**Kick-off: six-rotor crop-spraying drone**

Contract sprayers work small, wet and sloping fields where a tractor can't go. They need a battery-powered hexacopter that one person can carry to the field in a pickup, set up and keep flying all day. We plan 400 a year.

**Performance**
- Payload: 30 L of liquid.
- Mass ready to fly, with battery but no liquid: 32.6 kg.
- Hover with a full load: 0.11 h, drawing 10.8 kW at most. The supply is 51.8 V nominal, to suit our chargers.
- Spray flow: at least 9 L/min, over a swath of at least 6 m. Nozzles are standard farm types on a G1/4 thread.

**Size**
- In flight, with the rotors turning: within 3.0 x 3.0 m.
- In the pickup: within 1.3 x 1.0 x 1.1 m.

**Use**
- Operators wear gloves. Without tools, they must be able to ready the aircraft, refill it, change the battery, and take the chemical container away for washing.
- It works outdoors in the wet, at -15 to 45 °C, among its own spray. Exposed electrical units and plugs: IP67.
- It must survive a drifting touchdown at 3 g with a full load.

**Cost and making**
- Works cost: 5,500 euros without the battery.
- We are a small aircraft builder with machining and plastics suppliers nearby. The volume won't repay die-casting tools, and final assembly is two people at benches, so keep fitting and adjusting off the line.

Flight controller, radio and satellite positioning are bought in. Please come back with a layout, the load cases and an honest list of what still needs testing.

---

**What the rotors must lift**

The brief's 32.6 kg and 30 kg of liquid make 62.6 kg. My tally of the pieces comes to about 36.4 kg dry, so I size for 66.4 kg: 66.4 x 9.81 = 651 N, or 109 N a rotor in hover. I want 185 N from each for gusts and climbing, which is 1.7 times hover.

Three other cases matter. Full thrust bends a side arm at its hinge by 185 N x 0.752 m = 139 N m. A 3 g landing puts 66.4 x 9.81 x 3 / 4 = 490 N on each corner of the landing gear. At 4650 rpm each blade pulls on its pivot with about 2.18 kN.

**Six arms that fold past each other**

Open, the rotors need nearly 2.7 m; in the pickup there is 1.3 m. Detachable arms would pack smallest, but every trip would break six high-current connections in a wet field. Folding arms keep their cables whole.

Three arms on each side would have to stack three deep when folded. I put two on each side and one each at nose and tail. The front side hinges sit 62 mm lower than the rear ones, so the front arms fold beneath the rear arms; nose and tail arms fold down. Springy TPU hooks hold the side arms.

**Liquid in the middle, battery behind it**

Two 15 L side tanks, 200 mm off centre, would roll the aircraft with 15 x 9.81 x 0.2 = 29 N m if only one drained. One central tank avoids that. Its sump is centred 48 mm ahead of the body's middle and the battery 142 mm behind it. Full, they nearly balance (30 x 48 against 8.6 x 142 kg mm). Empty, the battery leaves 12 N m, which nose and tail rotors trim with about 6 N each.

Tank and battery drop into two wells in the frame and lift out by handles. A sprung tongue holds the tank, the battery's own latch the battery. The tank is rotationally moulded HDPE, 3 mm thick, with three hoop beads against bulging.

**Rotors without gears**

Hover takes about 4.1 N m at 3600 rpm and full thrust 6.9 N m. A geared motor would be lighter, but adds a reducer to seal against spray. A direct-drive outrunner, 100 mm across, gives 5 N m continuously and 10 N m at peak. I estimate a gyroscopic moment of 15 N m; over 20.5 mm between the two 6001 bearings that is 730 N on each, against a static rating of about 2.4 kN. Vanes under the bell's roof draw cooling air through the windings.

The propellers are 744 mm across and neighbouring discs clear by about 187 mm or more. Their blades are moulded in glass-filled nylon and fold on steel sleeves held between a milled hub and a hub plate. Hub and plate share the 2.18 kN, so neither is levered open.

Six rotors take 6 x 4.1 N m x 377 rad/s = 9.3 kW at the shafts. With motor and controller losses I allow 10.8 kW, about 210 A. For 0.11 h that is 1.19 kWh, so I choose a 28 Ah pack of 1.45 kWh.

**Hinges that don't rattle**

A loose locking pin would be quick, but it can be lost and its clearance works with every change of thrust. Instead a threaded sleeve, captive on the arm, runs nine turns over the tips of the fork's two cheeks. A greased O-ring keeps it from creeping.

The arms are bought carbon tube, 40 x 37 mm. Just past the root's spigot the tube sees 185 N x 0.616 m / 1683 mm³ = 68 MPa. Forks, roots and sleeves are 6061-T6, milled or turned from bar and tube, since die casting is ruled out. The side fork's holes are tapped from both faces, so one fork serves left and right.

**A frame moulded in one piece**

Carbon plates and tubes would be lighter, but need many joints, which cost labour on a line of two. The cost aim decides for one PA6-GF30 moulding: a 4 mm deck with ribs beside each fork and two keels, 86 mm deep, that form the sides of the wells. Steel sleeves take the preload of the fork bolts, so the nylon doesn't creep under them. Canopy and rear cover are moulded ASA.

**Legs for a sideways landing**

Skids stand 626 mm apart on legs splayed by 13°. A drifting 3 g landing bends a leg's top by an estimated 85 N m: 167 MPa in a 25 x 1.2 mm 6061-T6 tube, and about 220 MPa if the tube alone carried it at its bolt hole. Yield is about 240 MPa. The skids' walls are 1.5 mm. Sawn tube in moulded fittings needs no welding.

**Spray, hoses and cables**

Two bought 5 L/min diaphragm pumps hang under the tank with strainer and flow meter. They feed eight nozzles on four T-bars under the side arms, in the rotors' downwash. Eight size 025 tips at 4.8 bar pass 8 x 0.99 x √(4.8/3) = 10 L/min. The T-bars are stainless, and their stems serve as pipes. Hoses of 8 mm run under the arms.

Power leads run inside rails and tubes, in one 11 mm sleeve per arm, from a distribution board in a sealed box behind the battery. The motors' phase plugs lie in the arm tubes, where bare plugs would miss IP67, so each must be sealed in glue-lined shrink tube at the bench before it is pushed in; the model lacks this tube so far. Screw terminals differ, M5 for plus and M4 for minus, so the minus lug can't take the plus screw.

**Bench first, then line**

Motors, arms, landing gear and electronics are built as units on the benches. The frame then takes gear, arms, boards, covers and propellers, and last the tank and battery. For washing, two plugs and two self-sealing couplings come undone by hand, and the tank lifts out with its pumps. It stands on runners bent from the pump plate.

**Check against the brief**

The changes called for below aren't in the model that follows; the stop switch, the sealing against water, the open sums and your answer on the mass hold up its release.

- 30 L: to be tested; I estimate room for 32 L.
- 32.6 kg: missed. The estimate is 36.4 kg, mostly through the moulded frame, the tank and the metal hinges. A carbon frame and lighter hinges would have to save 3.8 kg plus the motors' resin called for below, by my tally about half of what frame and hinges weigh now, at more cost and labour. Whether they can must still be worked out: do you want that, or is 36.4 kg plus the resin acceptable?
- 0.11 h at 10.8 kW: to be tested, at the heavier mass.
- 9 L/min: to be tested; 10 L/min by the pumps' and tips' ratings.
- 6 m swath: to be tested. The nozzles span 1.8 m and the downwash must do the rest.
- G1/4 nozzles: met.
- 3.0 x 3.0 m: met, about 2.64 x 2.67 m.
- 1.3 x 1.0 x 1.1 m: met, about 1.12 x 0.90 x 0.91 m with the blades laid along the arms.
- Gloves and no tools: to be tested.
- One person, all day: not shown. Whether one can load 36.4 - 8.6 = 27.8 kg without the battery, and how many packs and chargers a day takes, must be worked out.
- Its own spray: to be tested on the ASA covers and polycarbonate lenses, which some solvents crack.
- IP67: missed by the motors, which are open for cooling air and rely on varnished windings, and by the battery's contacts, which meet the socket's pins with no seal round them; to be tested for the rest. Potted units and the tank's sealed plugs are bought to it; pumps, flow meter, level sensor, battery case, lamps, camera, radar and aerials must be ordered to it as well; the phase plugs will rely on their shrink tube; the two electronics bays have only foam seals, grommets and breathers, and varnished boards. The windings must be cast in resin and the battery's contacts sealed against the socket, then all tested under water. Resin adds mass and closes the gaps between the coils, so how the motors then stay cool must be worked out. So must a seal that doesn't lift the battery: its latch holds only the front, and at the socket a push of 8.6 x 9.81 x 30 / 104 = 24 N could tip it.
- -15 to 45 °C: to be tested. I expect the motors to run 40 K over the air, and hotter once their windings are cast in resin.
- 3 g touchdown: to be tested, after stronger legs or a full sum: 220 MPa at the bolt hole is within a tenth of yield on an estimated moment. The skids reach 490 N x 0.226 m / 614 mm³ = 180 MPa under the upright load alone; the drift's side load must be added. The moulded leg sockets have sharp corners that may see 70 MPa and must be rounded.
- 5,500 euros: not costed. The one-piece frame, the shared side fork, six equal drives and bought tubes serve it; parts, labour and the moulds' share at 400 a year have yet to be added up.

Other weak spots: the frame gives, so that I expect the nose rotor to rise about 16 mm at full thrust; whether flight control copes or the nose ribs must be deeper is still open. The nylon blades see 2180 N / 118 mm² = 18 MPa beside the pivot, before notch and fatigue, which remain to be worked out. There is no stop button; the radio disarms the motors, and lifting out the battery isolates them. For refilling, the aircraft needs a stop switch that locks out all six motors but can't stop them in flight if it fails; how one circuit can do both must still be worked out. Until it is fitted, the battery is lifted out before each refill. The flight controller is set to stop the motors if the radio fails on the ground; that must be tested, and also that it never takes flight for standing.

design.py (build123d, millimetres) builds the pieces and their assembly, and ends with product, the parts list, where each made piece names the folder of its shop programs. Its other words: bodies: what moves as one, the first standing still; joins: how the copies of a body hold; joints: a tree, each at 0 in the pose drawn; after: joints that move first; holds_by: the pair that keeps a setting, or hand, or load; stops: copies that meet at the end of a range; cables: drawn only; order: each copy with the way it comes from, and how far; show: about six seconds of the product at work; comes_out: pulls right out; flexes: a piece that bends as the hinge; limbs: a latch, tab or flap that bends as part of its piece; yearly: how many are made in a year; spec: the ratings, loads, sizes and flows of such a product; drives: what moves each axis; tools: tool points with their payload; balances: it walks, flies, swims or balances. Part 1 of 5:

FILE: design.py
"""Six-rotor 30 L crop-spraying drone. The nose points to -y; body pieces have their origin on top of the frame's deck."""
import functools
import math
from collections import namedtuple

from build123d import *


# ---------------------------------------------------------------- sizes
DECK = 704  # top of the frame's deck over the floor
DRAFT, SHUT_OFF = 0.6, 3
WALL, RIB_T, SKIN = 4, 3.2, 2.5  # frame, its ribs, covers
CORNER_R, ROOT_R, FOOT_R, SKIN_R = 1.5, 1, 0.8, 1.3  # inside radii: where nylon walls meet, at the roots of ribs, at the feet of low bosses, and in the covers
CLEAR_M3, CLEAR_M4, CLEAR_M5, CLEAR_M6 = 3.4, 4.5, 5.5, 6.6
INSERT_D, INSERT_L, BOSS_D, BOSS_H = 5, 6, 10.5, 8  # M4 heat-set inserts
POST_D, POST_BORE = 13, 7.6  # hollow screw posts

# arms
TUBE_D, TUBE_BORE = 40, 37
SIDE_REACH, END_REACH = 752, 554  # hinge pin to rotor
FRONT_PIN, FRONT_SWEEP, FRONT_ROLL, FRONT_FOLD = (229, -223, -30), 19, 6, 102
REAR_PIN, REAR_SWEEP, REAR_FOLD = (222, 275, 32), 14.5, 97
END_PIN, END_FOLD = (0, 410, 20), 90

# hinge: x along the arm from the pin, z along the pin, folding toward +y
FORK_W, FORK_H, FORK_TAIL, FORK_SHOULDER, FORK_TIP = 48, 45, -86, 20, 33
FORK_GAP, FORK_BASE, FORK_CORNER, FORK_WINDOW = 24, -28, 6.5, 26
WINDOW_END, SIDE_WINDOW = FORK_BASE + 6, (-69, -40)
SIDE_BAY, SIDE_BAY_W = -71, 34  # the window widens between the bolts, which thins the rails
SIDE_BOLT_ROWS, END_BOLT_X, END_BOLT_Z = [(-4, 12), (-78, 18.5)], (-48, -107), 16
FORK_TAP, FORK_DRILL, LEAD_IN = 12, 14, 0.5
LIMITER_D, LIMITER_HOLE, LIMITER_BORE, SEAT_D, SEAT_CORE = 10, 9.92, 6.4, 17, 8.4  # steel sleeves in the frame take the preload of the fork bolts
SHORT_GRIP, LONG_GRIP, FORK_WASHER_D, FORK_WASHER_T = 10, 15, 18, 1.6
END_HEAD_D, END_HEAD_BACK, END_TAIL, END_TAIL_W, END_TAIL_H, END_BORE = 60, -31.5, -115, 44, 40, 25
END_CHAMFER, END_CHAMFER_X = 19, -44  # the tail's upper corners are taken off up to its seal
END_WAIST, END_WAIST_X, END_WAIST_L, END_RELIEF_L = 29, sum(END_BOLT_X) / 2, 45, 30  # between its bolts the tail is milled down round the bore
BRAKE_D, BRAKE_T, BRAKE_SQUEEZE, BRAKE_CORNER = 26, 3, 0.4, 5.5  # rubber washers whose friction lets an unlocked end arm down gently
PIN_D, PIN_L, KNOCK_OUT, BUSH_D, BUSH_L = 10, 45, 6, 12, 5
TONGUE_W, TONGUE_H, TONGUE_SLOT, TONGUE_SLOT_END = 31, 23.8, 13, 24
TONGUE_PLAY, TONGUE_STOP = 0.3, 14  # the tongue's round end turns clear of the fork's wall, which its flank meets from here on
JOURNAL_D, JOURNAL_X, LOCK_BORE = 39.92, 37.5, 40
LOCK_D, LOCK_L, LOCK_THREAD, LOCK_PITCH, LOCK_TRAVEL, LOCK_LIP = 52, 76, 44, 2, 18, 24
THREAD_X = FORK_SHOULDER + LOCK_LIP + LOCK_TRAVEL
TUBE_X, SPIGOT_D, SPIGOT_L, SPIGOT_BORE, ROOT_BORE = 80, 36.9, 56, 31, 18
SPIGOT_MOUTH, SPIGOT_TAPER, ROOT_CHAMBER = 34, (94, 104), 48  # the spigot's wall thins as the tube takes over its load
DOWEL_X, DOWEL_D, DOWEL_L = 89, 5, 40
PIN_HOLE, DOWEL_HOLE = 9.97, 4.98  # reamed undersize, so that the pins stay in
RING_X, RING_BORE, RING_CORD, RING_GROOVE = 40.6, 36.6, 2, 2.7  # greased O-ring, squeezed 15%, whose drag keeps the lock sleeve set
KNURL = (30, 68)  # the sleeve's grip

# motor pod: origin where the rotor's axis crosses the tube's
MOUNT_BACK, MOUNT_FRONT, MOUNT_RING, MOUNT_W, MOUNT_TOP, MOUNT_PLATE = -86, 38, 23, 64, 26, 4
MOUNT_NECK, MOUNT_CUT = 28, 14
NOTCH_L, NOTCH_Y, NOTCH_CORNER, PILOT_D, PILOT_H = 40, 20, 6.5, 32, 1.5  # air comes up through the notches; the motor stands in a pilot
EAR_W, EAR_DROP, SLIT, CLAMP_X, CLAMP_Z = 16, 34, 2, (-24, 24), -28
EAR_RELIEF, EAR_LEFT = 34, 23.5  # the ears are milled away between the clamp's screws
MOTOR_SCREWS = [(x, y) for x in (-27, 27) for y in (-27, 27)]
ESC_X, ESC_L, ESC_H, PEG_HOLE, DRAIN, TUBE_CHAMFER = -68.5, 35, 14, 3.1, 3, 0.7
LEAD_SLOT_X, LEAD_SLOT_L, LEAD_SLOT_W = -55, 58, 15  # through mount and tube, for the harness and the phase leads with their plugs
ESC_SCREWS = [(ESC_X, y) for y in (-27, 27)]
LENS_D, LENS_FLANGE, LENS_L, LENS_SPIGOT, LENS_BORE = 39, 39.8, 25, 8, 32

# motor: z from the top of the mount
MOTOR_D, MOTOR_H, BASE_D, BASE_H = 100, 38, 98, 6
TOWER_D, TOWER_H, TOWER_STEP_D, TOWER_BORE = 34, 31, 38, 24
BEARING_D, BEARING_SEAT, BEARING_BORE, BEARING_W, BEARING_Z = 28, 27.98, 12, 8, (2.5, 23)
STATOR_D, STATOR_H, STATOR_Z, AIR_GAP = 88, 20, 9, 0.5
TEETH, TOOTH_W, SHOE_W, COIL_W, MAGNETS, MAGNET_T, MAGNET_GAP = 36, 2.8, 6, 4.6, 42, 1.8, 1.4  # narrow poles, whose flux the thin steel ring behind them carries
BELL_BORE, BELL_TOP, BELL_Z, BELL_MOUTH = 96, 6, 7, 13
SHAFT_END, SHAFT_HEAD_D, SHAFT_HEAD_H, SHAFT_BORE, CLIP_GROOVE, CLIP_SLOT = 0.5, 16, 3, 6, 11.5, 1.1
INLET_R, SPOKE_W, INLET_CORNER = (22, 45), 12, 6.5
VANES, VANE_T, VANE_H, VANE_R, VANE_CORNER, OUTLET_CUTTER, OUTLET_H, OUTLET_R = 12, 3, 3.5, (24, 47.5), 4.2, 25, 4, 55  # the fan under the roof of the bell

# propeller: z from the top of the bell
PIVOT_R, PIVOT_D, BLADE_FOLD = 34, 10, 100
HUB_D, HUB_W, HUB_T, HUB_ARM_T, HUB_PLATE_T, WASHER_D, WASHER_T, HUB_SLOT = 46, 22, 6, 9, 4, 22, 1, (28, 9)
HUB_POCKET = (36, 16, 4.5)  # length, width and corner of the hollow in the hub's post
SLEEVE_L, SPRING_H = 16, 0.8  # each blade turns on a steel sleeve that its bolt clamps between hub and plate, under a disc spring
SPRING_D, SPRING_BORE, SPRING_T, SPRING_FREE = 20, 10.2, 0.5, 1.15  # DIN 2093 C
HUB_SCREWS = [(x, y) for x in (-10, 10) for y in (-15, 15)]
ROOT_W, ROOT_T, ROOT_L = 22, 10, 20
ROOT_CORES, ROOT_CORE_END, ROOT_CORE_W, ROOT_CORE_Z = [(4, -6.5), (8, 0), (4, 6.5)], 33, 2.5, 1  # three grooves core the thick root from below
BLADE_STACK = ROOT_T + 2 * WASHER_T + SPRING_H
PILOT_DEPTH, HUB_PLATE_Z = (SLEEVE_L - BLADE_STACK) / 2, HUB_ARM_T + BLADE_STACK
HUB_POST_H = HUB_PLATE_Z - 0.3
HUB_POST_L = 2 * round(PIVOT_R - (ROOT_W / 2 - HUB_W / 2 * math.cos(math.radians(BLADE_FOLD))) / math.sin(math.radians(BLADE_FOLD)), 2)
BLADE_LEAD, BLADE_EDGE = ROOT_W / 2, 0.8  # blunt edges
# distance from the pivot, chord seen from above, pitch angle, rise of the leading edge, thickness over and under the chord and at the edges.
# The rise cones the blade up, so that its pull takes most of the bending of its lift off the root
BLADE_ROWS = [(ROOT_L, ROOT_W, 0, 0, 0, 0, ROOT_T), (34, 27, 8, 2, 0.6, 0.4, 4.8), (50, 33, 16, 4.8, 2, 1, 2.8),
              (91, 48, 22.5, 9.5, 4.2, 1, BLADE_EDGE), (215, 36, 15, 9, 2.2, 0.2, BLADE_EDGE), (338, 23, 11, 8.5, 1, 0.1, BLADE_EDGE)]

# T-bars
BAR_X, STEM_Y, BAR_DROP, BAR_TURN = 578, 34, 237, 19
STEM_D, STEM_WALL, STEM_TOP = 14, 1, -4
BARB_Z, BARB_HOLE, BARB_BORE, BARB_L = -46, 6, 4, 18  # the stem is the pipe
BAR_D, BAR_WALL, BAR_SPAN, BAR_BEND, BAR_LEG, BAR_HOLE = 14, 0.7, 214, 21, 42, 9
NIPPLE_THREAD, NIPPLE_PITCH, NIPPLE_THREAD_L = 13.157, 1.337, 8  # G1/4 to ISO 228, for the nozzle's union nut
NIPPLE_L, NIPPLE_RELIEF, NIPPLE_NECK, NIPPLE_SPIGOT, NIPPLE_BORE = 13, 3, 11.2, 3, 8.5
NOZZLE_SEAL_D, NOZZLE_SEAL_T, NOZZLE_SQUEEZE, NOZZLE_CAP_Z, NOZZLE_TIP_Z = 11.5, 1.5, 0.3, -14, -22
SOCKET_D, SOCKET_H, SOCKET_DEPTH, SOCKET_BORE, SOCKET_SADDLE, HOSE_D = 19, 32, 16, 12, 5, 8
STRAP_WINDOW = (16, 34)  # parts the clamp's top into two straps
STRAP_L, STRAP_T, STRAP_GAP, STRAP_SCREWS = 42, 3.5, 1, [(x, y) for x in (-16, 16) for y in (-28, 28)]

# frame: right halves of outlines and ribs
FRAME_PLAN = [(30, -378), (132, -363), (172, -289), (172, -269), (233, -269), (253.5, -210), (217, -178), (192, -152), (192, 208), (237, 240), (237, 318), (165, 318), (64, 346), (60, 378)]
BAY = [(30, -376.5), (131, -361.5), (170.5, -288.5), (170.5, -190)]
BAY_RIM, BAY_SLOPE, SEAM_X, SEAM_W = 19, 6.5, 110, 5
CANOPY_INSET, SKIRT_GAP, SKIRT_T, SKIRT_H, SKIRT_R, SKIRT_NOTCH = 1.5, 0.8, 2, 6.5, 0.8, 26  # the canopy's wall stands over the rim, and a skirt round the rim locates it
RAIL_X, END_RIB_X, RAIL_DEPTH, REAR_DEPTH, RIB_DEPTH, KEEL_DEPTH, TUB_H = 188.5, 28.5, 63, 34, 22, 86, 59
CROSS_RIB_Y, FORK_RIB_Y, AFT_RIB_DEPTH = -265.5, 28.7, 44  # ribs on both sides of a front fork
WING_FACET, WING_H, WING_T, WING_SCREWS = [(224, -262), (233.5, -262), (251.5, -210.5), (222, -185), (215, -188), (208, -238)], 14, 1.5, [(229, -253), (222, -196.5)]
LEDGES = [[(-34, -FORK_RIB_Y), (9, -FORK_RIB_Y), (9, -12), (-34, -12)], [(-83, -FORK_RIB_Y), (-64, -FORK_RIB_Y), (-64, -12), (-91, -12), (-91, -20)]]  # from the pin; the fork bears on these at the root of the forward rib
WING_RIB = [(212.5, -214.3), (244.8, -225.4)]  # between the outer bolts of a front fork
BAY_RIBS = [[(138, -192), (138, -236)], [(138, -224.3), (168.5, -224.3)]]  # a cell round its bolt in the bay, and the webs that tie the boss to it
BAY_WEBS = [[(138, -206.5), (144.5, -209.5)], [(138, -218.5), (144.5, -215.5)], [(150, -218), (150, -224.3)]]
WELL_X, TANK_WELL, BATTERY_WELL, TANK_SEAT, BATTERY_SEAT = 131, (-171, 74), (90.5, 193.5), 8, 40
GUIDE_T, GUIDE_DEPTH, TANK_PLAY, BATTERY_PLAY = 3.5, 40, 2.5, 0.3
BOX_X, BOX_BACK, BOX_WAY_Y, BOX_WAY_Z = 119, 288, (212, 248), (16, 41)  # sealed box of the power board
TAIL_WALL = [(233.5, 314.5), (164.5, 314.5), (61, 343), (57, 374.5)]
CANOPY_POSTS = [(141, -241, 68), (133, -321, 50)]  # x, y, height of the canopy's shelf
COVER_POSTS, HOUSING_POSTS = [(146, 103, 95.5), (106, 230, TUB_H), (130, 308, 80.5)], [(55, -283), (75, -345)]
DECK_POSTS, DECK_Z, DECK_T = [(104, -212), (104, -304)], 36, 2
BOARD_POSTS, BOARD_Z, BOARD_T = [(84, 236), (84, 278)], 7, 3
AERIAL, LINK_AERIAL, COUPLING = (205, -254), (104, -335), (164, 30)
LARGE_WAY, LARGE_WAY_AT, SMALL_WAY, AERIAL_WAY, CAMERA_WAY = 20, (82, -208), 10, (116, -252), (48, -325)  # cable ways
KEEL_WAYS = [(-195, -44, 25), (-253, -30, 10)]  # y, z, diameter
SMALL_WAYS, HARNESS_D, LEAD_D, THIN_LEAD_D, TRIPLE = [AERIAL_WAY, (-AERIAL_WAY[0], AERIAL_WAY[1]), CAMERA_WAY], 11, 5, 3, [(3.6, 0), (-1.8, 3.1), (-1.8, -3.1)]
GROMMET_SQUEEZE, PLUG_SQUEEZE = {LARGE_WAY: 0.6, SMALL_WAY: 0.45}, 0.8  # of the rubber in its holes
TANK_SOCKET, TOWER_END, SOCKET_TOWER_D, SOCKET_THREAD, SOCKET_PITCH, SOCKET_TAP = (101, 269), -72, 23, 16, 1.5, 20  # M12 panel sockets on towers, so that their plugs turn clear of the ribs
BREATHER_AT, BREATHER_THREAD, BREATHER_PLAY = (101, 207), 12, 0.2  # in the floor of the power board's box
BAY_BREATHER_AT, BAY_BREATHER_THREAD = (-51, -333), 25  # a large one in the bay's floor, through which the barometer follows the outside air
TUB_SLOT = (149, 127, 24, 30)
BUMPER_Z, BUMPER_H = -26, 7.7  # stops of the folded end arms
SEAL_T, SEAL_SQUEEZE, TAPE_T, TAPE_GAP, HOUSING_DEPTH = 4, 1.4, 3, 1.8, 67  # foam seals
CAMERA_SCREWS, CAMERA_LEAD = [(-14, -345), (14, -345)], (42, -345)
TRAY_MARK = (24, 10, 248)  # width, length and y of a shallow recess in the rear cover's tray
TAIL_Y, TAIL_LEAN, TAIL_LAMP_Z, TAIL_LAMP_SCREWS = 378, 3, 80, (-32, 32)
TAIL_LAMP_HOLES = [(0, 6)] + [(x, CLEAR_M3) for x in TAIL_LAMP_SCREWS]

# hooks: y, centre of the folded arm, height of the stalk's root, screws
HOOK_W, HOOK_T, HOOK_MOUTH = 18, 8.5, 34
FRONT_HOOK = (-145, (273.6, REAR_PIN[2]), -7, (-22, -36))
REAR_HOOK = (199, (280.8, -71.3), -54, (-22, -39))

# landing gear
SKID_X, SKID_Y, FOAM_D, FOAM_BORE, FOAM_L = 313, (-451, 512), 50, 24, 215
LEG_D, LEG_Y, LEG_SPLAY, BRACE_D, BRACE_Z = 25, (-133, 178), 13, 18, 230
SKID_WALL, LEG_WALL, BRACE_WALL = 1.5, 1.2, 1
TEE_WALL, TEE_L, TEE_BRANCH, TEE_FLOOR, TEE_BOLT, TEE_GRIP, TEE_PLAY, TEE_GAP, PAD_R = 3.6, 66, 62, 19, 44, 34, 0.1, 0.8, 0.6
LEG_SOCKET_L, LEG_SOCKET_D, LEG_STOP, LEG_BOLT = 88, 31.4, 10, 76
LEG_FLANGE_X, LEG_FLANGE_Y, LEG_SCREW_X, LEG_SCREW_Y, LEG_RIB_Y = (-21, 22), 30.5, (-13, 15), 23, 33  # four screws between keel, rail and two cross ribs
LEG_BOSS_D, LEG_BOSS_H, GUSSET_T, GUSSET_L, LEG_CORE, LEG_HOLE, LEG_LIMITER_D, LEG_WASHER_T = 13, 10, 3.6, 52, 4.5, 7.5, 7, 1
LEG_PATTERN, LEG_GRIP = [(x, y) for x in LEG_SCREW_X for y in (-LEG_SCREW_Y, LEG_SCREW_Y)], WALL + LEG_BOSS_H
SKID_Z, PLUG_HEAD = FOAM_D / 2, 4
LEG_REACH = (DECK - WALL - SKID_Z) / math.cos(math.radians(LEG_SPLAY))
LEG_TOP_X = SKID_X - LEG_REACH * math.sin(math.radians(LEG_SPLAY))
BRACE_ALONG = (BRACE_Z - SKID_Z) / math.cos(math.radians(LEG_SPLAY))
BRACE_X = SKID_X - BRACE_ALONG * math.sin(math.radians(LEG_SPLAY))
BRACE_FLOOR = 22
RADAR, RADAR_Z, RADAR_STRAPS, RADAR_STRAP_L, RADAR_SCREW_Y = (99, 70, 52), -18, (-29, 29), 18, 18
RADAR_FOOT_Z, RADAR_FOOT_T = 0.5 - BRACE_D / 2, 4
RADAR_SCREWS = [(x, y) for x in RADAR_STRAPS for y in (-RADAR_SCREW_Y, RADAR_SCREW_Y)]

# tank
TANK_WALL, SUMP_X, SUMP_Y, SUMP_Z, SUMP_R, SEAT_BLEND = 3, 126, (-166, 69), -404, 22, 4
BEAD_Z, BEAD_DEPTH, BEAD_FLOOR, BEAD_FLANK = (-110, -190, -266), 10, 14, 12  # hoops that keep the full sump from bulging
KEY_Y, KEY_DEPTH, KEY_W = 25, 8, 12  # grooves for two ribs of the well, so that the tank goes in one way only
CATCH_Y, CATCH_Z, CATCH_W, CATCH_T, CATCH_X, CATCH_END = -70, -156, 22, 6.2, 120.5, -185  # the well's sprung tongue, whose two barbs hold the tank down
CAP_AT, CAP_TILT, CAP_D, CAP_H, CAP_T = (0, -124, 181), 25, 97, 21, 3
NECK_D, NECK_PITCH, NECK_BORE, NECK_HOLE, LAND_D, CAP_SEAL_T, CAP_SQUEEZE, VENT_HOLE = 90, 3, 66, 70, 94, 2, 0.4, 10
NECK_TOP, NECK_FOOT, NECK_THREAD_L = -CAP_T - CAP_SEAL_T + CAP_SQUEEZE, -28, 17
HANDLE_W, HANDLE_T, HANDLE_Y, HANDLE_Z, HANDLE_FLOOR = 28, 17, (-56.5, 80.5), 201, 141  # room of 120 x 51 for a gloved hand
# under the tank
STANDOFF_D, STANDOFF_H, STANDOFFS = 18, 12, [(s * x, y) for x, y in ((95, -56), (44, 26)) for s in (-1, 1)]
OUTLET_Y, OUTLET_D, OUTLET_HOLE, OUTLET_THREAD = -36, 36, 24, 20
PLATE_T, PLATE_BEND, PLATE_BACK, PLATE_NOTCH, PUMP_SLOT = 2, 2, 70, (54, -38, -8), (56, 26)
SLED_X, SLED_Y, SLED_H, SLED_FOOT = 115, (-118, 40), 66, 14  # the plate's sides are bent down into two runners, on which the tank stands when it is lifted out
SLED_WINDOWS, SLED_WINDOW_H, SLED_BEND_X = [(-106, -64), (-48, 28)], 34, SLED_X - PLATE_T - PLATE_BEND
PUMP_X, PUMP_Y, PUMP_AXIS, PUMP_SCREWS, PORT_X, PORT_Y, PORT_L = 78, 10, -28, [(-14, -40), (14, -40), (0, 40)], 30, -48, 16
METER_Y, METER_L, METER_SCREWS, METER_PORT_X, LEVEL_Y, LEVEL_WAY = 52, 30, (-9, 9), 17, 14, (-27, 16)
JUNCTION, JUNCTION_AT, JUNCTION_SCREWS = (26, 28, 22), (39, 53), (-8, 8)
PLATE_Z = SUMP_Z - STANDOFF_H - PLATE_T

BATTERY_X, BATTERY_STEP, BATTERY_Y, BATTERY_TOP, BATTERY_H, PLUG_Y, PLUG_Z = 119, 9, (92, 192), 116, 300, 216, 72
LATCH_W, LATCH_T, LATCH_ROOT, LATCH_Z, LATCH_BITE, LATCH_ROOM = 28, 4.5, -40, 52, 3, 9.5  # the battery's own latch, and the lip of the well that it hooks under
LATCH_TAB_W, LATCH_TAB_Z, LATCH_SWING = 76, 106, 2.5  # its tab, pressed home, bends the barb 4 back
POWER_BOARD, POWER_BOARD_Y, BOARD_CORNER, POLES, POLE_D = (180, 86), 242, 3, (-36, -12, 12, 36), 8  # plus in the middle
POLE_L, SHROUD_D, SHROUD_L = 18, 11, 7  # the pins stand on the dead airframe; the battery's live contacts lie at the ends of bores that no finger enters
SOCKET_PLAN, SOCKET_SCREW_X, SOCKET_EARS, SOCKET_CHEEK, KERB_H = (136, 24), 54, (40, 236), 24, 8
TERMINAL_PAIRS = {"front right": (60, 1.5, 0), "rear right": (60, 29.5, 0), "rear left": (-60, 29.5, 180), "front left": (-60, 1.5, 180), "nose": (78, -30, 0), "tail": (0, 8, 90)}  # x, y, heading of the leads
TERMINAL_W, TERMINAL_H, TERMINAL_PITCH, TERMINAL_THREADS = 10, 9, 13, {"Plus": 5, "Minus": 4}  # the minus lug doesn't take the plus screw
TERMINALS = {name: [(x, y + by) if x else (by, y) for by in (-TERMINAL_PITCH / 2, TERMINAL_PITCH / 2)] for name, (x, y, _) in TERMINAL_PAIRS.items()}  # plus and minus of each arm
PRESS_PINS, POLE_PINS, PRESS_PITCH, PRESS_HOLE, PRESS_PIN_W = (4, 4), (5, 7), 2.54, 1.45, 1.13  # each terminal, and each pole of the socket, stands on a field of press-fit pins
LUG_L, LUG_T, LUG_BARREL, GUARD_T, GUARD_L, GUARD_H, GUARD_PLAY = 15, 1, 5.6, 2, 18, 17, 0.3
POWER_PLUGS = {"nose": (21, 37), "front right": (33, 37), "rear right": (45, 37), "front left": (-36, 37), "tail": (-19, 23), "rear left": (-46.5, 37), "power module": (-84, -30),
               "right pump": (42.5, 25), "left pump": (24, 25), "right pump speed": (-25.5, 37), "left pump speed": (-15, 37), "tail lamp": (-46, 23), "flow meter": (-32, 23), "trunk": (-33.5, -8)}
HUB_PLUGS = {"power module": (-33, 8), "receiver": (-33, -6), "radio": (33, 2), "radar": (-22.4, -17), "trunk": (2, -17), "outputs": (-9, 17), "inputs": (10.6, 17)}
TRUNK = ("GND", "M1", "M2", "M3", "M4", "M5", "M6", "P1", "P2", "FLOW1", "FLOW2", "LEVEL", "LAMP", "VSENSE", "GND")
HUB_BOARD, HUB_BOARD_Y, HUB_BOARD_T, HUB_HOLES, SPACER_H = (102, 44), -288, 1.6, [(x, y) for x in (-47, 47) for y in (-18, 18)], 5
DECK_PLATE, DECK_Y, DECK_SLOT, DECK_NOTCH = (224, 110), -259, (45, -240, 13, 44), (52, 24)

UP = (Align.CENTER, Align.CENTER, Align.MIN)
DOWN = (Align.CENTER, Align.CENTER, Align.MAX)
CUT = Mode.SUBTRACT


# ---------------------------------------------------------------- shapes that recur
def tan(degrees):
    return math.tan(math.radians(degrees))


def mirrored(half):
    """A whole outline or path from its right half."""
    return half + [(-x, y) for x, y in reversed(half)]


def pairs(places):
    """Each place on the right, and its twin on the left."""
    return [(side * p[0], *p[1:]) for p in places for side in (1, -1)]


def twins(paths):
    """The same for paths."""
    return [[(side * x, y) for x, y in path] for path in paths for side in (1, -1)]


def rectangle(x0, x1, y0, y1):
    return [(x0, y0), (x1, y0), (x1, y1), (x0, y1)]


def shifted(points, by, closed=True):
    """A polygon or path moved to its left, with mitred corners."""
    corners, out = [Vector(*p) for p in points], []
    for i, p in enumerate(corners):
        before = (p - corners[i - 1]).normalized() if closed or i else None
        after = (corners[(i + 1) % len(corners)] - p).normalized() if closed or i < len(corners) - 1 else before
        before = after if before is None else before
        mitre = (before + after) * (by / (1 + before.dot(after)))
        out.append((p.X - mitre.Y, p.Y + mitre.X))
    return out


def lofted(*ends):
    """From one polygon at its height to another whose sides run the same ways."""
    a, b = ([(*p, z) for p in outline] for outline, z in ends)
    return Solid(Shell([Face(Wire.make_polygon(corners)) for corners in [a, b] + [[a[i - 1], a[i], b[i], b[i - 1]] for i in range(len(a))]]))


def drafted(points, z0, z1, draft=DRAFT):
    """A prism on an anticlockwise polygon that narrows from z0 to z1; a negative draft widens it."""
    return lofted((points, z0), (shifted(points, abs(z1 - z0) * tan(draft)), z1))


def rib(path, z0, z1, thick=WALL):
    return drafted(shifted(path, -thick / 2, False) + shifted(path, thick / 2, False)[::-1], z0, z1)


def fence(outline, z0, z1, thick=WALL):
    """A closed wall inside an outline."""
    return drafted(outline, z0, z1) - drafted(shifted(outline, thick), z0, z1, -DRAFT)


def peg(x, y, z0, z1, d, draft=DRAFT):
    """A drafted round boss or core pin from z0 to z1, d across at z1."""
    return Solid.make_cone(d / 2 + abs(z1 - z0) * tan(draft), d / 2, abs(z1 - z0), Plane((x, y, z0), z_dir=(0, 0, z1 - z0)))


def footed(x, y, z0, z1, d):
    """A drafted round boss that is rounded into the face at z0."""
    stub = (peg(0, 0, 0, abs(z1 - z0), d) + rod((0, 0, 0), (0, 0, -1), 2 * d)).solid()
    return Plane((x, y, z0), z_dir=(0, 0, z1 - z0)).location * coved(stub, FOOT_R).split(Plane.XY, Keep.TOP)


def rod(start, end, d):
    return Solid.make_cylinder(d / 2, (Vector(end) - Vector(start)).length, Plane(start, z_dir=Vector(end) - Vector(start)))


def turned(profile):
    """A solid of revolution about z from (radius, z) corners."""
    return Solid.revolve(Face(Wire.make_polygon([(r, 0, z) for r, z in profile])), 360, Axis.Z)


def turned_x(profile):
    """The same about x."""
    return turned(profile).rotate(Axis.Y, 90)


def drilled(at, way, d, depth, angle=140):
    """A blind hole with its drill point."""
    return Plane(at, z_dir=way).location * turned([(0, 0), (d / 2, 0), (d / 2, depth), (0, depth + d / 2 / tan(angle / 2))])


def insert_room(x, y, z0, z1):
    """The inside of a boss from z0 that takes a heat-set insert at z1; a tall one is cored to its foot."""
    seat = z1 - math.copysign(min(BOSS_H, abs(z1 - z0)), z1 - z0)
    room = rod((x, y, z1), (x, y, seat), INSERT_D)
    return room + peg(x, y, seat, z0, 4.2) if abs(z1 - z0) > BOSS_H else room


def post_room(x, y, z0, z1):
    """The inside of a hollow post: a screw goes up it from z0, and through its roof at z1."""
    return peg(x, y, z0, z1 - SKIN, POST_BORE) + rod((x, y, z1 - SKIN), (x, y, z1), CLEAR_M4)


def facet(*corners, outward):
    """The plane through three corners, facing roughly outward."""
    a, b, c = map(Vector, corners)
    normal = (b - a).cross(c - a).normalized()
    return a, normal * math.copysign(1, normal.dot(Vector(outward)))


def leaning(a, b, z, lean):
    """The plane through the edge a to b of an anticlockwise outline at height z, leaning in as it rises."""
    along = (Vector(*b) - Vector(*a)).normalized()
    return Vector(*a, z), Vector(along.Y, -along.X, tan(lean)).normalized()


def ramp(a, b):
    """The plane along x through two (y, z) points, facing to the left of the way from a to b."""
    return Vector(0, *a), Vector(0, a[1] - b[1], b[0] - a[0]).normalized()


def level(z, way=1):
    return Vector(0, 0, z), Vector(0, 0, way)


def both_sides(planes):
    return planes + [(Vector(-p.X, p.Y, p.Z), Vector(-n.X, n.Y, n.Z)) for p, n in planes if abs(n.X) > 1e-9]


def faceted(planes, wall=0.0, open_at=()):
    """What lies behind all the planes, less a wall."""
    solid = Solid.make_box(1000, 1000, 1000, Plane((-500, -500, -500)))
    for point, normal in [(p - n * wall, n) for p, n in planes] + list(open_at):
        solid = (solid - Solid.make_box(4000, 4000, 2000, Plane(Plane(point, z_dir=normal).location * Pos(-2000, -2000)))).solid()
    return solid


def inside_corners(solid, least=30):
    """The edges at which two faces close in on each other by so many degrees or more."""
    first, corners = {}, ShapeList()
    for face in solid.faces():
        for edge in face.edges():
            if edge in first:
                a, b = (each.normal_at(edge @ 0.5) for each in (face, first[edge]))
                corners += [edge] * (a.get_angle(b) > least and a.cross(b).dot(edge % 0.5) < 0)
            first[edge] = face
    return corners


def upright(edge):
    return abs((edge % 0.5).Z) > 0.9


def level_at(*heights):
    return lambda edge: any(all(abs((edge @ t).Z - z) < 0.001 for t in (0, 0.5, 1)) for z in heights)


def rounded(solid, radius, which=lambda edge: True):
    return solid.fillet(radius, solid.edges().filter_by(which))


def coved(shape, radius, *which):
    """The shape with its inside corners rounded: all, or those that one of the tests picks."""
    return shape.fillet(radius, [edge for edge in inside_corners(shape) if not which or any(test(edge) for test in which)])


# ---------------------------------------------------------------- where the arms and legs stand
BODY = Pos(0, 0, DECK)
Arm = namedtuple("Arm", "name pin heading roll reach fold spin phase")
ARMS = [  # spin: 1 anticlockwise from above; neighbours counter-rotate so that the drone can yaw, so the left propellers don't mirror the right ones
    Arm("front right", FRONT_PIN, -FRONT_SWEEP, -FRONT_ROLL, SIDE_REACH, FRONT_FOLD, -1, 74.5),
    Arm("rear right", REAR_PIN, REAR_SWEEP, 180, SIDE_REACH, REAR_FOLD, 1, 107),
    Arm("rear left", pairs([REAR_PIN])[1], 180 - REAR_SWEEP, 0, SIDE_REACH, REAR_FOLD, 1, 73),
    Arm("front left", pairs([FRONT_PIN])[1], 180 + FRONT_SWEEP, 180 + FRONT_ROLL, SIDE_REACH, FRONT_FOLD, -1, 105.5),
    Arm("nose", (0, -END_PIN[1], END_PIN[2]), -90, -90, END_REACH, END_FOLD, 1, 4),
    Arm("tail", END_PIN, 90, -90, END_REACH, END_FOLD, -1, -3),
]
SIDE_ARMS, END_ARMS = ARMS[:4], ARMS[4:]
SIDE_BOLTS = [(x, side * y) for x, y in SIDE_BOLT_ROWS for side in (-1, 1)]
END_BOLTS = [(x, z) for x in END_BOLT_X for z in (-END_BOLT_Z, END_BOLT_Z)]


def fold_side(arm):
    """1 if a side arm folds to its left."""
    return 1 if abs(arm.roll) < 90 else -1


def arm_place(arm):
    return BODY * Pos(*arm.pin) * Rot(0, 0, arm.heading)


def hinge_place(arm):
    return arm_place(arm) * Rot(arm.roll, 0, 0)


def pod_place(arm):
    return arm_place(arm) * Pos(arm.reach, 0, 0)


def motor_place(arm):
    return pod_place(arm) * Pos(0, 0, MOUNT_TOP)


def rotor_place(arm):
    return motor_place(arm) * Rot(0, 0, arm.phase - arm.heading)


def hub_place(arm):
    return rotor_place(arm) * Pos(0, 0, MOTOR_H)


def pivot_places(arm):
    return [hub_place(arm) * Rot(0, 0, turn) * Pos(PIVOT_R, 0, HUB_ARM_T) for turn in (0, 180)]


def clamp_place(arm):
    return arm_place(arm) * Pos(BAR_X, 0, 0) * Rot(0, 0, 90 - 90 * fold_side(arm))


def stem_place(arm):
    return arm_place(arm) * Pos(BAR_X, STEM_Y * fold_side(arm), 0)


def barb_place(arm):
    return stem_place(arm) * Pos(-STEM_D / 2, 0, BARB_Z) * Rot(0, -90, 0)


def bar_place(arm):
    return stem_place(arm) * Pos(0, 0, -BAR_DROP) * Rot(0, 0, BAR_TURN * fold_side(arm))


def nozzle_places(arm):
    return [bar_place(arm) * Rot(0, 0, turn) * Pos(BAR_SPAN / 2, 0, -BAR_LEG - NIPPLE_L) for turn in (0, 180)]


def fork_grip(arm):
    return LONG_GRIP if arm in ARMS[1:3] else SHORT_GRIP


def fork_bolt_places(arm):
    """Seats of a fork's four bolts: on top of the deck for the front side arms, under it for the rest."""
    if arm in END_ARMS:
        return [arm_place(arm) * Pos(x, y, -END_TAIL_H / 2 - fork_grip(arm)) * Rot(180, 0, 0) for x, y in END_BOLTS]
    hung = arm.pin[2] < 0
    return [hinge_place(arm) * Rot(0 if hung == (fold_side(arm) > 0) else 180, 0, 0) * Pos(x, y, FORK_H / 2 + fork_grip(arm)) for x, y in SIDE_BOLTS]


LEGS = [Pos(side * SKID_X, y, SKID_Z) * Rot(0, 0, 90 - 90 * side) * Rot(0, -LEG_SPLAY, 0) for y in LEG_Y for side in (1, -1)]
LEG_SCREWS = [(side * (LEG_TOP_X + across), y + along) for y in LEG_Y for side in (1, -1) for across, along in LEG_PATTERN]
HOOK_SCREWS = [(side, hook[0], z) for hook in (FRONT_HOOK, REAR_HOOK) for side in (1, -1) for z in hook[3]]
RIM = Plane((0, BAY[-1][1], BAY_RIM), x_dir=(1, 0, 0), z_dir=(0, tan(BAY_SLOPE), 1))
CAP = Pos(*CAP_AT) * Rot(CAP_TILT, 0, 0)
TAIL_LAMP = Pos(0, TAIL_Y - (TAIL_LAMP_Z - TUB_H) * tan(TAIL_LEAN), TAIL_LAMP_Z) * Rot(TAIL_LEAN - 90, 0, 0)


def rail_face(z, way=1):
    """x of the rail's outer (or inner, -1) face at depth z."""
    return RAIL_X + way * (WALL / 2 + (z + WALL) * tan(DRAFT))


# ---------------------------------------------------------------- body
def frame_posts():
    """x, y and top of the hollow posts that hold the canopy and the rear cover."""
    return pairs([(x, y, z - SKIN - BOSS_H) for x, y, z in CANOPY_POSTS] + [(x, y, TUB_H - BOSS_H) for x, y, _ in COVER_POSTS])


WELLS = [rectangle(-WELL_X, WELL_X, *well) for well in (TANK_WELL, BATTERY_WELL)]


def beside_fork(arm, x, y):
    """A place of a right arm's fork, seen from above."""
    return tuple((arm_place(arm) * Pos(x, y, 0)).position)[:2]


def frame_ribs():
    """Skirts and ribs under the deck. Deep ribs flank each fork and run on across the body into two keels, which are the sides of the wells."""
    keel_x, (front, back) = WELL_X + WALL / 2, (TANK_WELL[0] - WALL / 2, BATTERY_WELL[1] + WALL / 2)
    knee, corner = (RAIL_X, 210), (233.5, 242)  # the rail turns out into the skirt under the rear fork
    belly = faceted([ramp((front - 50, -KEEL_DEPTH), (CROSS_RIB_Y, 2 - RAIL_DEPTH)), ramp((BOX_BACK, 2 - RAIL_DEPTH), (back + 10, -KEEL_DEPTH))])
    keels = twins([[(keel_x, CROSS_RIB_Y), (keel_x, back + 7), (keel_x - 4.5, back + 24), (keel_x - 4.5, BOX_BACK)]])
    ribs = [rib(path, 0, -KEEL_DEPTH) & belly for path in keels]
    walls = [mirrored([(keel_x, y + s * WALL / 2)]) for well in (TANK_WELL, BATTERY_WELL) for y, s in zip(well, (-1, 1))]
    ribs += [rib(path, 0, -RAIL_DEPTH) for path in walls]
    ribs += [rib(path, -WALL, -RAIL_DEPTH) for path in [mirrored([(231, CROSS_RIB_Y)])] + twins([[(RAIL_X, -180), knee, tuple(Vector(knee) * 0.9 + Vector(corner) * 0.1)[:2]]])]
    fore = [mirrored([(226.5, CROSS_RIB_Y), beside_fork(ARMS[0], 5, -FORK_RIB_Y), (keel_x, -220.5), (keel_x - 14, -226)])]
    fore += twins([[(END_RIB_X, -368), (END_RIB_X, front)], [(keel_x, CROSS_RIB_Y), (keel_x, CROSS_RIB_Y - 11), (END_RIB_X, -318)]])
    ribs += [rib(path, -WALL, 1 - RAIL_DEPTH, RIB_T) for path in fore]
    behind = [(keel_x - 1, LEG_Y[0] - LEG_RIB_Y - 1), beside_fork(ARMS[0], -90, FORK_RIB_Y), beside_fork(ARMS[0], -23, FORK_RIB_Y)]
    under_sleeve = faceted(both_sides([facet((215, 0, -WALL - 2), (215, 1, -WALL - 2), (199, 0, -AFT_RIB_DEPTH), outward=(1, 0, 0))]))  # its end slopes clear of the folded arm
    ribs += [rib(path, -WALL, -AFT_RIB_DEPTH) & under_sleeve for path in twins([behind])]
    ribs += [rib(mirrored([(RAIL_X, knee[1] - 10), knee, corner] + TAIL_WALL), -WALL, -REAR_DEPTH)]
    aft = [mirrored([(233.5, 278), (keel_x - 4, 251)]), mirrored([(233.5, 306), (150, BOX_BACK - 1)]), mirrored([(233.5, 250), (keel_x - 4, back + 24)])]
    aft += twins([[(END_RIB_X, back), (END_RIB_X, 374.5)], [(keel_x - 4.5, BOX_BACK - 1), (keel_x - 4.5, BOX_BACK + 9), (END_RIB_X, 345)]])
    taper = faceted(both_sides([ramp((375, 3 - REAR_DEPTH), (BOX_BACK + 2, 3 - RAIL_DEPTH)), facet((150, 0, 3 - RAIL_DEPTH), (150, 1, 3 - RAIL_DEPTH), (234, 0, 3 - REAR_DEPTH), outward=(0, 0, -1))]))
    ribs += [rib(path, -WALL, 2 - RAIL_DEPTH, RIB_T) & taper for path in aft]
    cross = [[(keel_x - (y > back) * 3, y), (RAIL_X + (y > back) * 2, y)] for y in (LEG_Y[0] + LEG_RIB_Y, -42, 0, 62, LEG_Y[1] - LEG_RIB_Y, LEG_Y[1] + LEG_RIB_Y)]
    return ribs + [rib(path, -WALL, -RIB_DEPTH, 3) for path in twins(cross)]


BOX_H, BOX_FRONT, TUB_FRONT = TUB_H - SEAL_T + SEAL_SQUEEZE, BATTERY_WELL[1] + WALL / 2, BATTERY_WELL[0] - WALL / 2


def frame_rims():
    """Rim of the electronics bay, tank seat, battery well, the power board's box, the tub under the rear cover and the facets on the wings."""
    rims = [fence(mirrored(BAY), 0, 50).split(RIM, Keep.BOTTOM), rib(mirrored(TAIL_WALL), 0, TUB_H)]
    rims += [fence(shifted(WELLS[0], -WALL), 0, TANK_SEAT), rib(mirrored([(WELL_X + WALL / 2, TUB_FRONT), (WELL_X + WALL / 2, BOX_FRONT)]), 0, BOX_H)]
    rims += [rib([(BOX_X, BOX_FRONT), (BOX_X, BOX_BACK), (-BOX_X, BOX_BACK), (-BOX_X, BOX_FRONT)], 0, BOX_H)]
    rims += [rib(mirrored([(44, PLUG_Y + by)]), 0, BOARD_Z, 3) for by in (-10, 10)]  # these bear the battery's socket
    rims += [rib(path, 0, 17, RIB_T) for path in twins(BAY_RIBS)]  # these spread the pull of the front bolts
    wing = fence(WING_FACET, 0, WING_H, 3) + rib(WING_RIB, 0, WING_H, RIB_T)  # it bridges the fork from rib to rib
    return rims + [wing, wing.mirror(Plane.YZ)] + [rib(mirrored([(164.5, 200), (164.5, TUB_FRONT)]), 0, TUB_H)]


def socket_towers():
    """The towers of the tank's two sockets with their webs."""
    x, y = TANK_SOCKET
    towers = [peg(s * x, y, -WALL, TOWER_END, SOCKET_TOWER_D) for s in (1, -1)]
    return towers + [rib(path, -WALL, 5 - RAIL_DEPTH, SKIN) for path in twins([[(x, y + s * 10), (x, y + s * 18.3)] for s in (1, -1)])]


def tower_ways(moulded):
    x, y = TANK_SOCKET
    step = TOWER_END + SOCKET_TAP
    tapped = peg(x, y, step, TOWER_END, SOCKET_THREAD - 3) if moulded else rod((x, y, step), (x, y, TOWER_END), SOCKET_THREAD)
    way_down = peg(x, y, 0, step, SOCKET_THREAD + 0.8) + tapped
    return [way_down, way_down.mirror(Plane.YZ)]


def frame_guides(tank_end, battery_end):
    """Ribs in the wells, from the deck to these heights, that key and guide the tank, and that carry and guide the battery."""
    def across(x, y):
        return [rectangle(*sorted((s * x, s * (WELL_X + 2))), y - GUIDE_T / 2, y + GUIDE_T / 2) for s in (1, -1)]

    def along(faces, play, well):
        return [rectangle(x - GUIDE_T / 2, x + GUIDE_T / 2, *sorted((y + s * play, wall + s * 2))) for x in (-80, 80) for y, wall, s in zip(faces, well, (-1, 1))]

    tank = across(SUMP_X + TANK_PLAY, -120) + across(SUMP_X - KEY_DEPTH + TANK_PLAY, KEY_Y) + along(SUMP_Y, TANK_PLAY, TANK_WELL)
    battery = [plan for y in (112, 172) for plan in across(BATTERY_X - BATTERY_STEP + BATTERY_PLAY, y)] + along(BATTERY_Y, BATTERY_PLAY, BATTERY_WELL)
    return [drafted(plan, 0, z) for plans, z in ((tank, tank_end), (battery, battery_end)) for plan in plans]


def catch_plan(z):
    """The section of the tank catch's tongue, which widens up to the deck along with the chase in it."""
    half, draft = CATCH_W / 2 + (min(z, 0) - CATCH_END) * tan(SHUT_OFF) - max(z, 0) * tan(DRAFT), abs(z) * tan(DRAFT)
    return rectangle(WELL_X + draft, WELL_X + CATCH_T - draft, CATCH_Y - half, CATCH_Y + half)


def catch_tongue(end):
    """A tongue under the right keel, which a finger pulls outward by its end; over the deck, its root."""
    return lofted((catch_plan(0), 0), (catch_plan(end), end))


def catch_barbs():
    barbs = [drafted(rectangle(CATCH_X, WELL_X + 3, y - 2.2, y + 2.2), CATCH_Z, CATCH_Z + 20, 1) for y in (CATCH_Y - 5.8, CATCH_Y + 5.8)]
    return [barb.split(Plane((CATCH_X, 0, CATCH_Z + 2), z_dir=(-4, 0, 3)), Keep.BOTTOM) for barb in barbs]


def catch_chase():
    """The room over the barbs, up through the well. The three sides on which the mould's halves shut lean more than its back."""
    def plan(z):
        lean, draft = (z - CATCH_Z) * tan(SHUT_OFF), (z - CATCH_Z) * tan(DRAFT)
        return rectangle(CATCH_X - 5 - lean, WELL_X + 1.8 + draft, CATCH_Y - 10 - lean, CATCH_Y + 10 + lean), z

    return rounded(lofted(plan(CATCH_Z), plan(TANK_SEAT + 1)), ROOT_R, upright)


LIP_Y, LIP_Z = BATTERY_Y[0] + LATCH_BITE, LATCH_Z + 0.3


def lip_taper(top):
    """The lip and the pad under it widen down to the deck, so that the mould's halves meet there at an angle."""
    return drafted(shifted(rectangle(-LATCH_W / 2, LATCH_W / 2, BATTERY_WELL[0] - WALL, LIP_Y), -LIP_Z * tan(SHUT_OFF)), 0, top, SHUT_OFF)


def battery_lip():
    face, tip, low = BATTERY_WELL[0], LIP_Y, LIP_Z
    side = [(face - 2, 0), (face, 0), (face + low * tan(DRAFT), low), (tip, low), (tip, low + 2), (tip - 3, low + 4), (face - 2, low + 4)]
    return Solid.extrude(Face(Wire.make_polygon([(-LATCH_W, y, z) for y, z in side])), (2 * LATCH_W, 0, 0)) & lip_taper(low + 5)


def bay_seams(groove):
    """An upright groove on each side of the nose, from one that is drawn on the face y = 0."""
    along = (Vector(*BAY[1]) - Vector(*BAY[0])).normalized()
    at = Plane(Vector(*BAY[0]) + along * ((SEAM_X - BAY[0][0]) / along.X), x_dir=along, z_dir=(0, 0, 1))
    seam = at.location * groove
    return [seam, seam.mirror(Plane.YZ)]


def fork_seats(moulded):
    """Bosses and ledges for the forks, and the holes of their bolts: cored small, then drilled and reamed square to the fork."""
    bosses, holes = [], []
    for arm in ARMS:
        grip = fork_grip(arm)
        for bolt in fork_bolt_places(arm):
            seat = BODY.inverse() * bolt
            x, y, _ = (seat * Pos(0, 0, -grip / 2)).position
            if arm.pin[2] < 0:
                bosses += [peg(x, y, 0, 9, SEAT_D).split(Plane(seat), Keep.BOTTOM), peg(x, y, -WALL, -14, SEAT_D).split(Plane(seat).offset(-grip), Keep.TOP)]
                holes += [peg(x, y, WING_H + 4, -WALL, FORK_WASHER_D + 2).split(Plane(seat), Keep.TOP)]  # room for the washer
            else:
                z = seat.position.Z
                bosses += [footed(x, y, -WALL, z, SEAT_D)] + ([footed(x, y, 0, z + grip, SEAT_D)] if arm in SIDE_ARMS else [])
            holes += [peg(x, y, 0, z, SEAT_CORE, -DRAFT) for z in (-12, 12)] if moulded else [seat * rod((0, 0, 1), (0, 0, -grip - 1), LIMITER_HOLE)]
    front, fork_top = ARMS[0], Plane(BODY.inverse() * hinge_place(ARMS[0])).offset(FORK_H / 2)
    ledges = [drafted([beside_fork(front, *at) for at in outline], -WALL, -14).split(fork_top, Keep.TOP) for outline in LEDGES]
    webs = [rib(path, 0, 9, RIB_T).split(fork_top.offset(SHORT_GRIP - 1), Keep.BOTTOM) for path in BAY_WEBS]
    bosses += [each for right in ledges + webs for each in (right, right.mirror(Plane.YZ))]
    return bosses, holes


# origin on the outside of the box's wall, z outward: nose arm, leads to the bay, right and left front arm, right and left rear arm, tail arm
BOX_WAYS = [Pos(s * (BOX_X + WALL / 2 - z * tan(DRAFT)), y, z) * Rot(0, 90 * s, 0) for y, z in ((BOX_WAY_Y[0], BOX_WAY_Z[0]), (BOX_WAY_Y[0], BOX_WAY_Z[1]), (BOX_WAY_Y[1], REAR_PIN[2])) for s in (1, -1)]
BOX_WAYS += [Pos(0, BOX_BACK + WALL / 2 - END_PIN[2] * tan(DRAFT), END_PIN[2]) * Rot(-90, 0, 0)]


LOW_BOSSES = [(x, y, -WALL, -WALL - BOSS_H) for x, y in pairs(HOUSING_POSTS)]
HIGH_BOSSES = [(x, y, 0, z) for places, z in ((DECK_POSTS, DECK_Z), (BOARD_POSTS, BOARD_Z)) for x, y in pairs(places)]

def frame_underside():
    """The deck and all that hangs from it, rounded where ribs meet and at their roots."""
    with BuildPart() as underside:
        add(drafted(mirrored(FRAME_PLAN), 0, -WALL, 1))
        add([drafted(shifted(well, -1), 0, -WALL, 0) for well in WELLS], mode=CUT)
        add(frame_ribs() + socket_towers() + [catch_tongue(CATCH_END)] + [peg(*boss, BOSS_D) for boss in LOW_BOSSES])
        fillet(inside_corners(underside.part).filter_by(upright), CORNER_R)
        fillet(inside_corners(underside.part).filter_by(level_at(-WALL)), ROOT_R)
        add(frame_guides(-GUIDE_DEPTH, -GUIDE_DEPTH))
    return coved(underside.part, ROOT_R, upright, level_at(-GUIDE_DEPTH))


def frame_walls():
    """The walls and posts that stand on the deck, rounded where they meet."""
    tops = TANK_SEAT - 2, BATTERY_SEAT
    with BuildPart() as walls:
        add(frame_rims() + [catch_tongue(TANK_SEAT)] + [peg(x, y, 0, z, POST_D) for x, y, z in frame_posts()] + [peg(*boss, BOSS_D) for boss in HIGH_BOSSES])
        fillet(inside_corners(walls.part).filter_by(upright), CORNER_R)
        add(frame_guides(*tops))
    return coved(walls.part, ROOT_R, upright, level_at(*tops))


@functools.cache
def make_frame(moulded=False):
    seats, bolt_holes = fork_seats(moulded)
    x, y, w, length = TUB_SLOT
    slots = [rounded(drafted(rectangle(s * x - w / 2, s * x + w / 2, y - length / 2, y + length / 2), 0, -WALL, -1), CORNER_R, upright) for s in (1, -1)]
    notches = [drafted(rectangle(-END_TAIL_W / 2 - gap, END_TAIL_W / 2 + gap, y - 10, y + 10), 0, TUB_H + 1, -DRAFT) for y, gap in ((-374, TAPE_GAP), (374, 0.3))]
    holes = [(*p, d) for places, d in ((LEG_SCREWS, LEG_HOLE), (pairs([COUPLING]), CLEAR_M5), (pairs([AERIAL, LINK_AERIAL]), CLEAR_M6), (pairs([LARGE_WAY_AT]), LARGE_WAY), (SMALL_WAYS, SMALL_WAY),
                                         ([BREATHER_AT], BREATHER_THREAD + BREATHER_PLAY), ([BAY_BREATHER_AT], BAY_BREATHER_THREAD + BREATHER_PLAY)) for p in places]
    underside, walls = frame_underside(), frame_walls()
    with BuildPart() as frame:
        add([underside, walls])
        fillet(inside_corners(frame.part).filter_by(level_at(0)), ROOT_R)
        add(seats + [battery_lip()] + [footed(x, y, 0, WING_H, 6) for x, y in pairs(WING_SCREWS)])
        add(slots + notches + bolt_holes + tower_ways(moulded) + [post_room(x, y, -WALL, z) for x, y, z in frame_posts()] + [rod((x, y, -WALL), (x, y, 0), d) for x, y, d in holes], mode=CUT)
        add([insert_room(*boss) for boss in LOW_BOSSES + HIGH_BOSSES] + [peg(x, y, WING_H, -WALL, 2.15, 0.5) for x, y in pairs(WING_SCREWS)] + [catch_chase()], mode=CUT)
        add(bay_seams(drafted(rectangle(-SEAM_W / 2, SEAM_W / 2, -1.4, 0.8), 0, 50, -DRAFT)), mode=CUT)
        add(catch_barbs())
        if not moulded:
            add([rod((s * (RAIL_X - 3), y, z), (s * (RAIL_X + 3), y, z), CLEAR_M4) for s, y, z in HOOK_SCREWS], mode=CUT)
            add([at * rod((0, 0, 0.5), (0, 0, -WALL - 0.5), LARGE_WAY) for at in BOX_WAYS], mode=CUT)
            add([rod((s * WELL_X, y, z), (s * (WELL_X + WALL), y, z), d) for y, z, d in KEEL_WAYS for s in (1, -1)], mode=CUT)
    return frame.part


def make_wing_cover():
    """The facet over the outer bolts of a front fork; turned over, it fits the left wing."""
    with BuildPart() as cover:
        with BuildSketch():
            Polygon(*WING_FACET, align=None)
            fillet(vertices(), 2)
            with Locations(*WING_SCREWS):
                Circle(CLEAR_M3 / 2, mode=CUT)
        extrude(amount=WING_T)
    return cover.part


def canopy_walls():
    edge = shifted(mirrored(BAY), CANOPY_INSET)
    return [leaning(a, b, BAY_RIM + (BAY[-1][1] - a[1]) * tan(BAY_SLOPE), 2) for a, b in zip([edge[-1]] + edge, edge)]


def canopy_body(wall, floor):
    """The canopy's outside, or the room inside it."""
    crest, peak, shoulder = (0, -192, 122), (0, -377, 53), (122, -192, 111)
    planes = [facet(crest, peak, shoulder, outward=(0, 0, 1)), facet(shoulder, (131, -362, 47.5), (171, -289, 38), outward=(1, 0, 1))]
    planes += [facet((0, -230, 107.8), (-18, -192, 120.2), (18, -192, 120.2), outward=(0, 0, 1))]  # a small flat at the end of the crest
    solid = faceted(canopy_walls() + both_sides(planes), wall, [floor])
    for (_, y, z), x in zip(CANOPY_POSTS, (125, 126)):  # stepped scoops in each cheek
        for s in (1, -1):
            scoop = [(Vector(s * x, 0, z), Vector(-s, 0, -tan(3)).normalized()), (Vector(0, y + 9, z), Vector(0, 1, -tan(3)).normalized()), level(z, -1)]
            solid -= faceted(scoop, -wall) if wall else rounded(faceted(scoop), SKIN_R)
    return solid


CANOPY_FOOT = RIM.offset(SEAL_T - SEAL_SQUEEZE)
SKIRT_END = CANOPY_FOOT.offset(-SKIRT_H)


def canopy_rooms():
    """The room inside the canopy, and under the foot those of the rim with its seal and of the nose fork, whose notch leans for the mould."""
    notch = drafted(rectangle(-SKIRT_NOTCH - 3.5, SKIRT_NOTCH + 3.5, BAY[0][1] - 8, BAY[0][1] + 10), END_PIN[2], 50, 2 * SHUT_OFF)
    inside = canopy_body(SKIN + SKIN_R, (RIM.origin, -RIM.z_dir)).solid().offset_3d([], SKIN_R)
    rim, notch = (room.split(CANOPY_FOOT, Keep.BOTTOM) for room in (drafted(shifted(mirrored(BAY), -SKIRT_GAP), 0, 60), notch))
    return [inside, rounded(rim, ROOT_R), notch]


def over_skirt(point, normal):
    """The room outside a wall and over the skirt's shoulder, rounded where the two meet."""
    shoulder = CANOPY_FOOT.offset(SKIN)
    planes = [(point, -normal), (shoulder.origin, -shoulder.z_dir)]
    return rounded(faceted(planes), SKIRT_R, lambda edge: all(abs((edge @ 0.5 - p).dot(n)) < 0.001 for p, n in planes))


@functools.cache
def make_canopy():
    bosses = [(x, y, z - SKIN, z - SKIN - BOSS_H) for x, y, z in pairs(CANOPY_POSTS)]
    with BuildPart() as canopy:
        add(drafted(shifted(mirrored(BAY), -SKIRT_GAP - SKIRT_T), 0, 60).split(CANOPY_FOOT.offset(SKIN + SKIRT_R + 0.1), Keep.BOTTOM).split(SKIRT_END, Keep.TOP))
        add(canopy_body(0, (CANOPY_FOOT.origin, -RIM.z_dir)))
        for wall in canopy_walls():
            add(over_skirt(*wall), mode=CUT)
        add(drafted(rectangle(-SKIRT_NOTCH, SKIRT_NOTCH, BAY[0][1] - 10, BAY[0][1]), END_PIN[2], 60, -DRAFT), mode=CUT)  # for the nose fork
        add(canopy_rooms(), mode=CUT)
        add([footed(*boss, BOSS_D) for boss in bosses])
        add([insert_room(*boss) for boss in bosses], mode=CUT)
    return canopy.part


def seal_outlines():
    flat = [(x, (y - BAY[-1][1]) / math.cos(math.radians(BAY_SLOPE))) for x, y in mirrored(BAY)]
    return shifted(flat, 0), shifted(flat, 5)


def make_canopy_seal():
    outer, inner = seal_outlines()
    with BuildPart() as seal:
        with BuildSketch():
            Polygon(*outer, align=None)
            Polygon(*inner, align=None, mode=CUT)
        extrude(amount=SEAL_T)
    return seal.part


HOUSING_BACK, HOUSING_LEAN, HOUSING_FRONT_LEAN, VENT_FRONT = -268.5, 3, 2, 385


def housing_body(wall, top, back=HOUSING_BACK):
    edge = mirrored(BAY)
    planes = [leaning(a, b, -WALL, -lean) for a, b, lean in zip([edge[-1]] + edge[:3], edge[:4], (DRAFT, HOUSING_FRONT_LEAN, 6, 10))]
    return faceted(both_sides(planes) + [level(-HOUSING_DEPTH, -1)], wall, [level(top), (Vector(0, back, -WALL), Vector(0, 1, -tan(HOUSING_LEAN)).normalized())])


def housing_vents():
    """Four slanted louvres on each side, drafted toward the front."""
    slots = [[(x, -50), (x + 4.5, -50), (x + 18.5, -27), (x + 14, -27)] for x in (54, 64, 74, 84)]
    right = [Plane.XZ.location * drafted(slot, VENT_FRONT, VENT_FRONT - 28, 1.5) for slot in slots]
    return right + [vent.mirror(Plane.YZ) for vent in right]


@functools.cache
def make_nose_housing():
    with BuildPart() as housing:
        add(housing_body(0, -WALL))
        add(housing_body(SKIN, 0, HOUSING_BACK + 5), mode=CUT)
        add([peg(x, y, SKIN - HOUSING_DEPTH, -WALL - BOSS_H, POST_D) for x, y in pairs(HOUSING_POSTS)])
        fillet(inside_corners(housing.part), SKIN_R)
        add([post_room(x, y, -HOUSING_DEPTH, -WALL - BOSS_H) for x, y in pairs(HOUSING_POSTS)], mode=CUT)
        add(housing_vents(), mode=CUT)
        add(bay_seams(Pos(0, 0, -WALL) * Rot(HOUSING_FRONT_LEAN, 0, 0) * drafted(rectangle(-SEAM_W / 2, SEAM_W / 2, -1, 0.3), 1, -HOUSING_DEPTH, -DRAFT)), mode=CUT)
        holes = [(*p, CLEAR_M4) for p in CAMERA_SCREWS] + [(*CAMERA_LEAD, 7)] + [(x, y, 8) for x, y, _ in pairs(CANOPY_POSTS[1:])]  # drains, through which a key reaches the canopy's front screws
        add([rod((x, y, -HOUSING_DEPTH), (x, y, SKIN - HOUSING_DEPTH), d) for x, y, d in holes], mode=CUT)
    return housing.part


def cover_body(wall, floor):
    """The rear cover's U-shaped ridge and tail block, or the room under them."""
    below = [level(floor, -1)]
    edge = [(0, 86), (168, 86), (168, 316), (60, 346)]
    ridge = [leaning(a, b, TUB_H, lean) for a, b, lean in zip(edge, edge[1:], (2, 18, 18))] + [ramp((86, 98), (340, 80))]
    edge = [(122, 0), (122, 290), (58, 315)]
    hollow = [leaning(a, b, TUB_H + SKIN, -20) for a, b in zip(edge, edge[1:])]
    edge = [(0, 306), (61, 306), (62, 344), (58, TAIL_Y), (0, TAIL_Y)]
    tail = [leaning(a, b, TUB_H, lean) for a, b, lean in zip(edge, edge[1:], (5, 3, 3, TAIL_LEAN))]
    tail += [level(106), (Vector(53, 0, 106), Vector(1, 0, 1).normalized())]
    return (faceted(both_sides(ridge), wall, below) - faceted(both_sides(hollow), -wall)) + faceted(both_sides(tail), wall, below)


COVER_PLAN = [(BATTERY_X + 1, 85), (169, 85), (169, 182), (238, 240), (238, 319), (165.5, 319), (65, 347), (61, TAIL_Y + 1)]
COVER_FRONT = [(BATTERY_X + 1, BATTERY_WELL[1])]


def round_socket(by):
    w, length = SOCKET_PLAN
    return rectangle(-w / 2 - by, w / 2 + by, PLUG_Y - length / 2 - by, PLUG_Y + length / 2 + by)
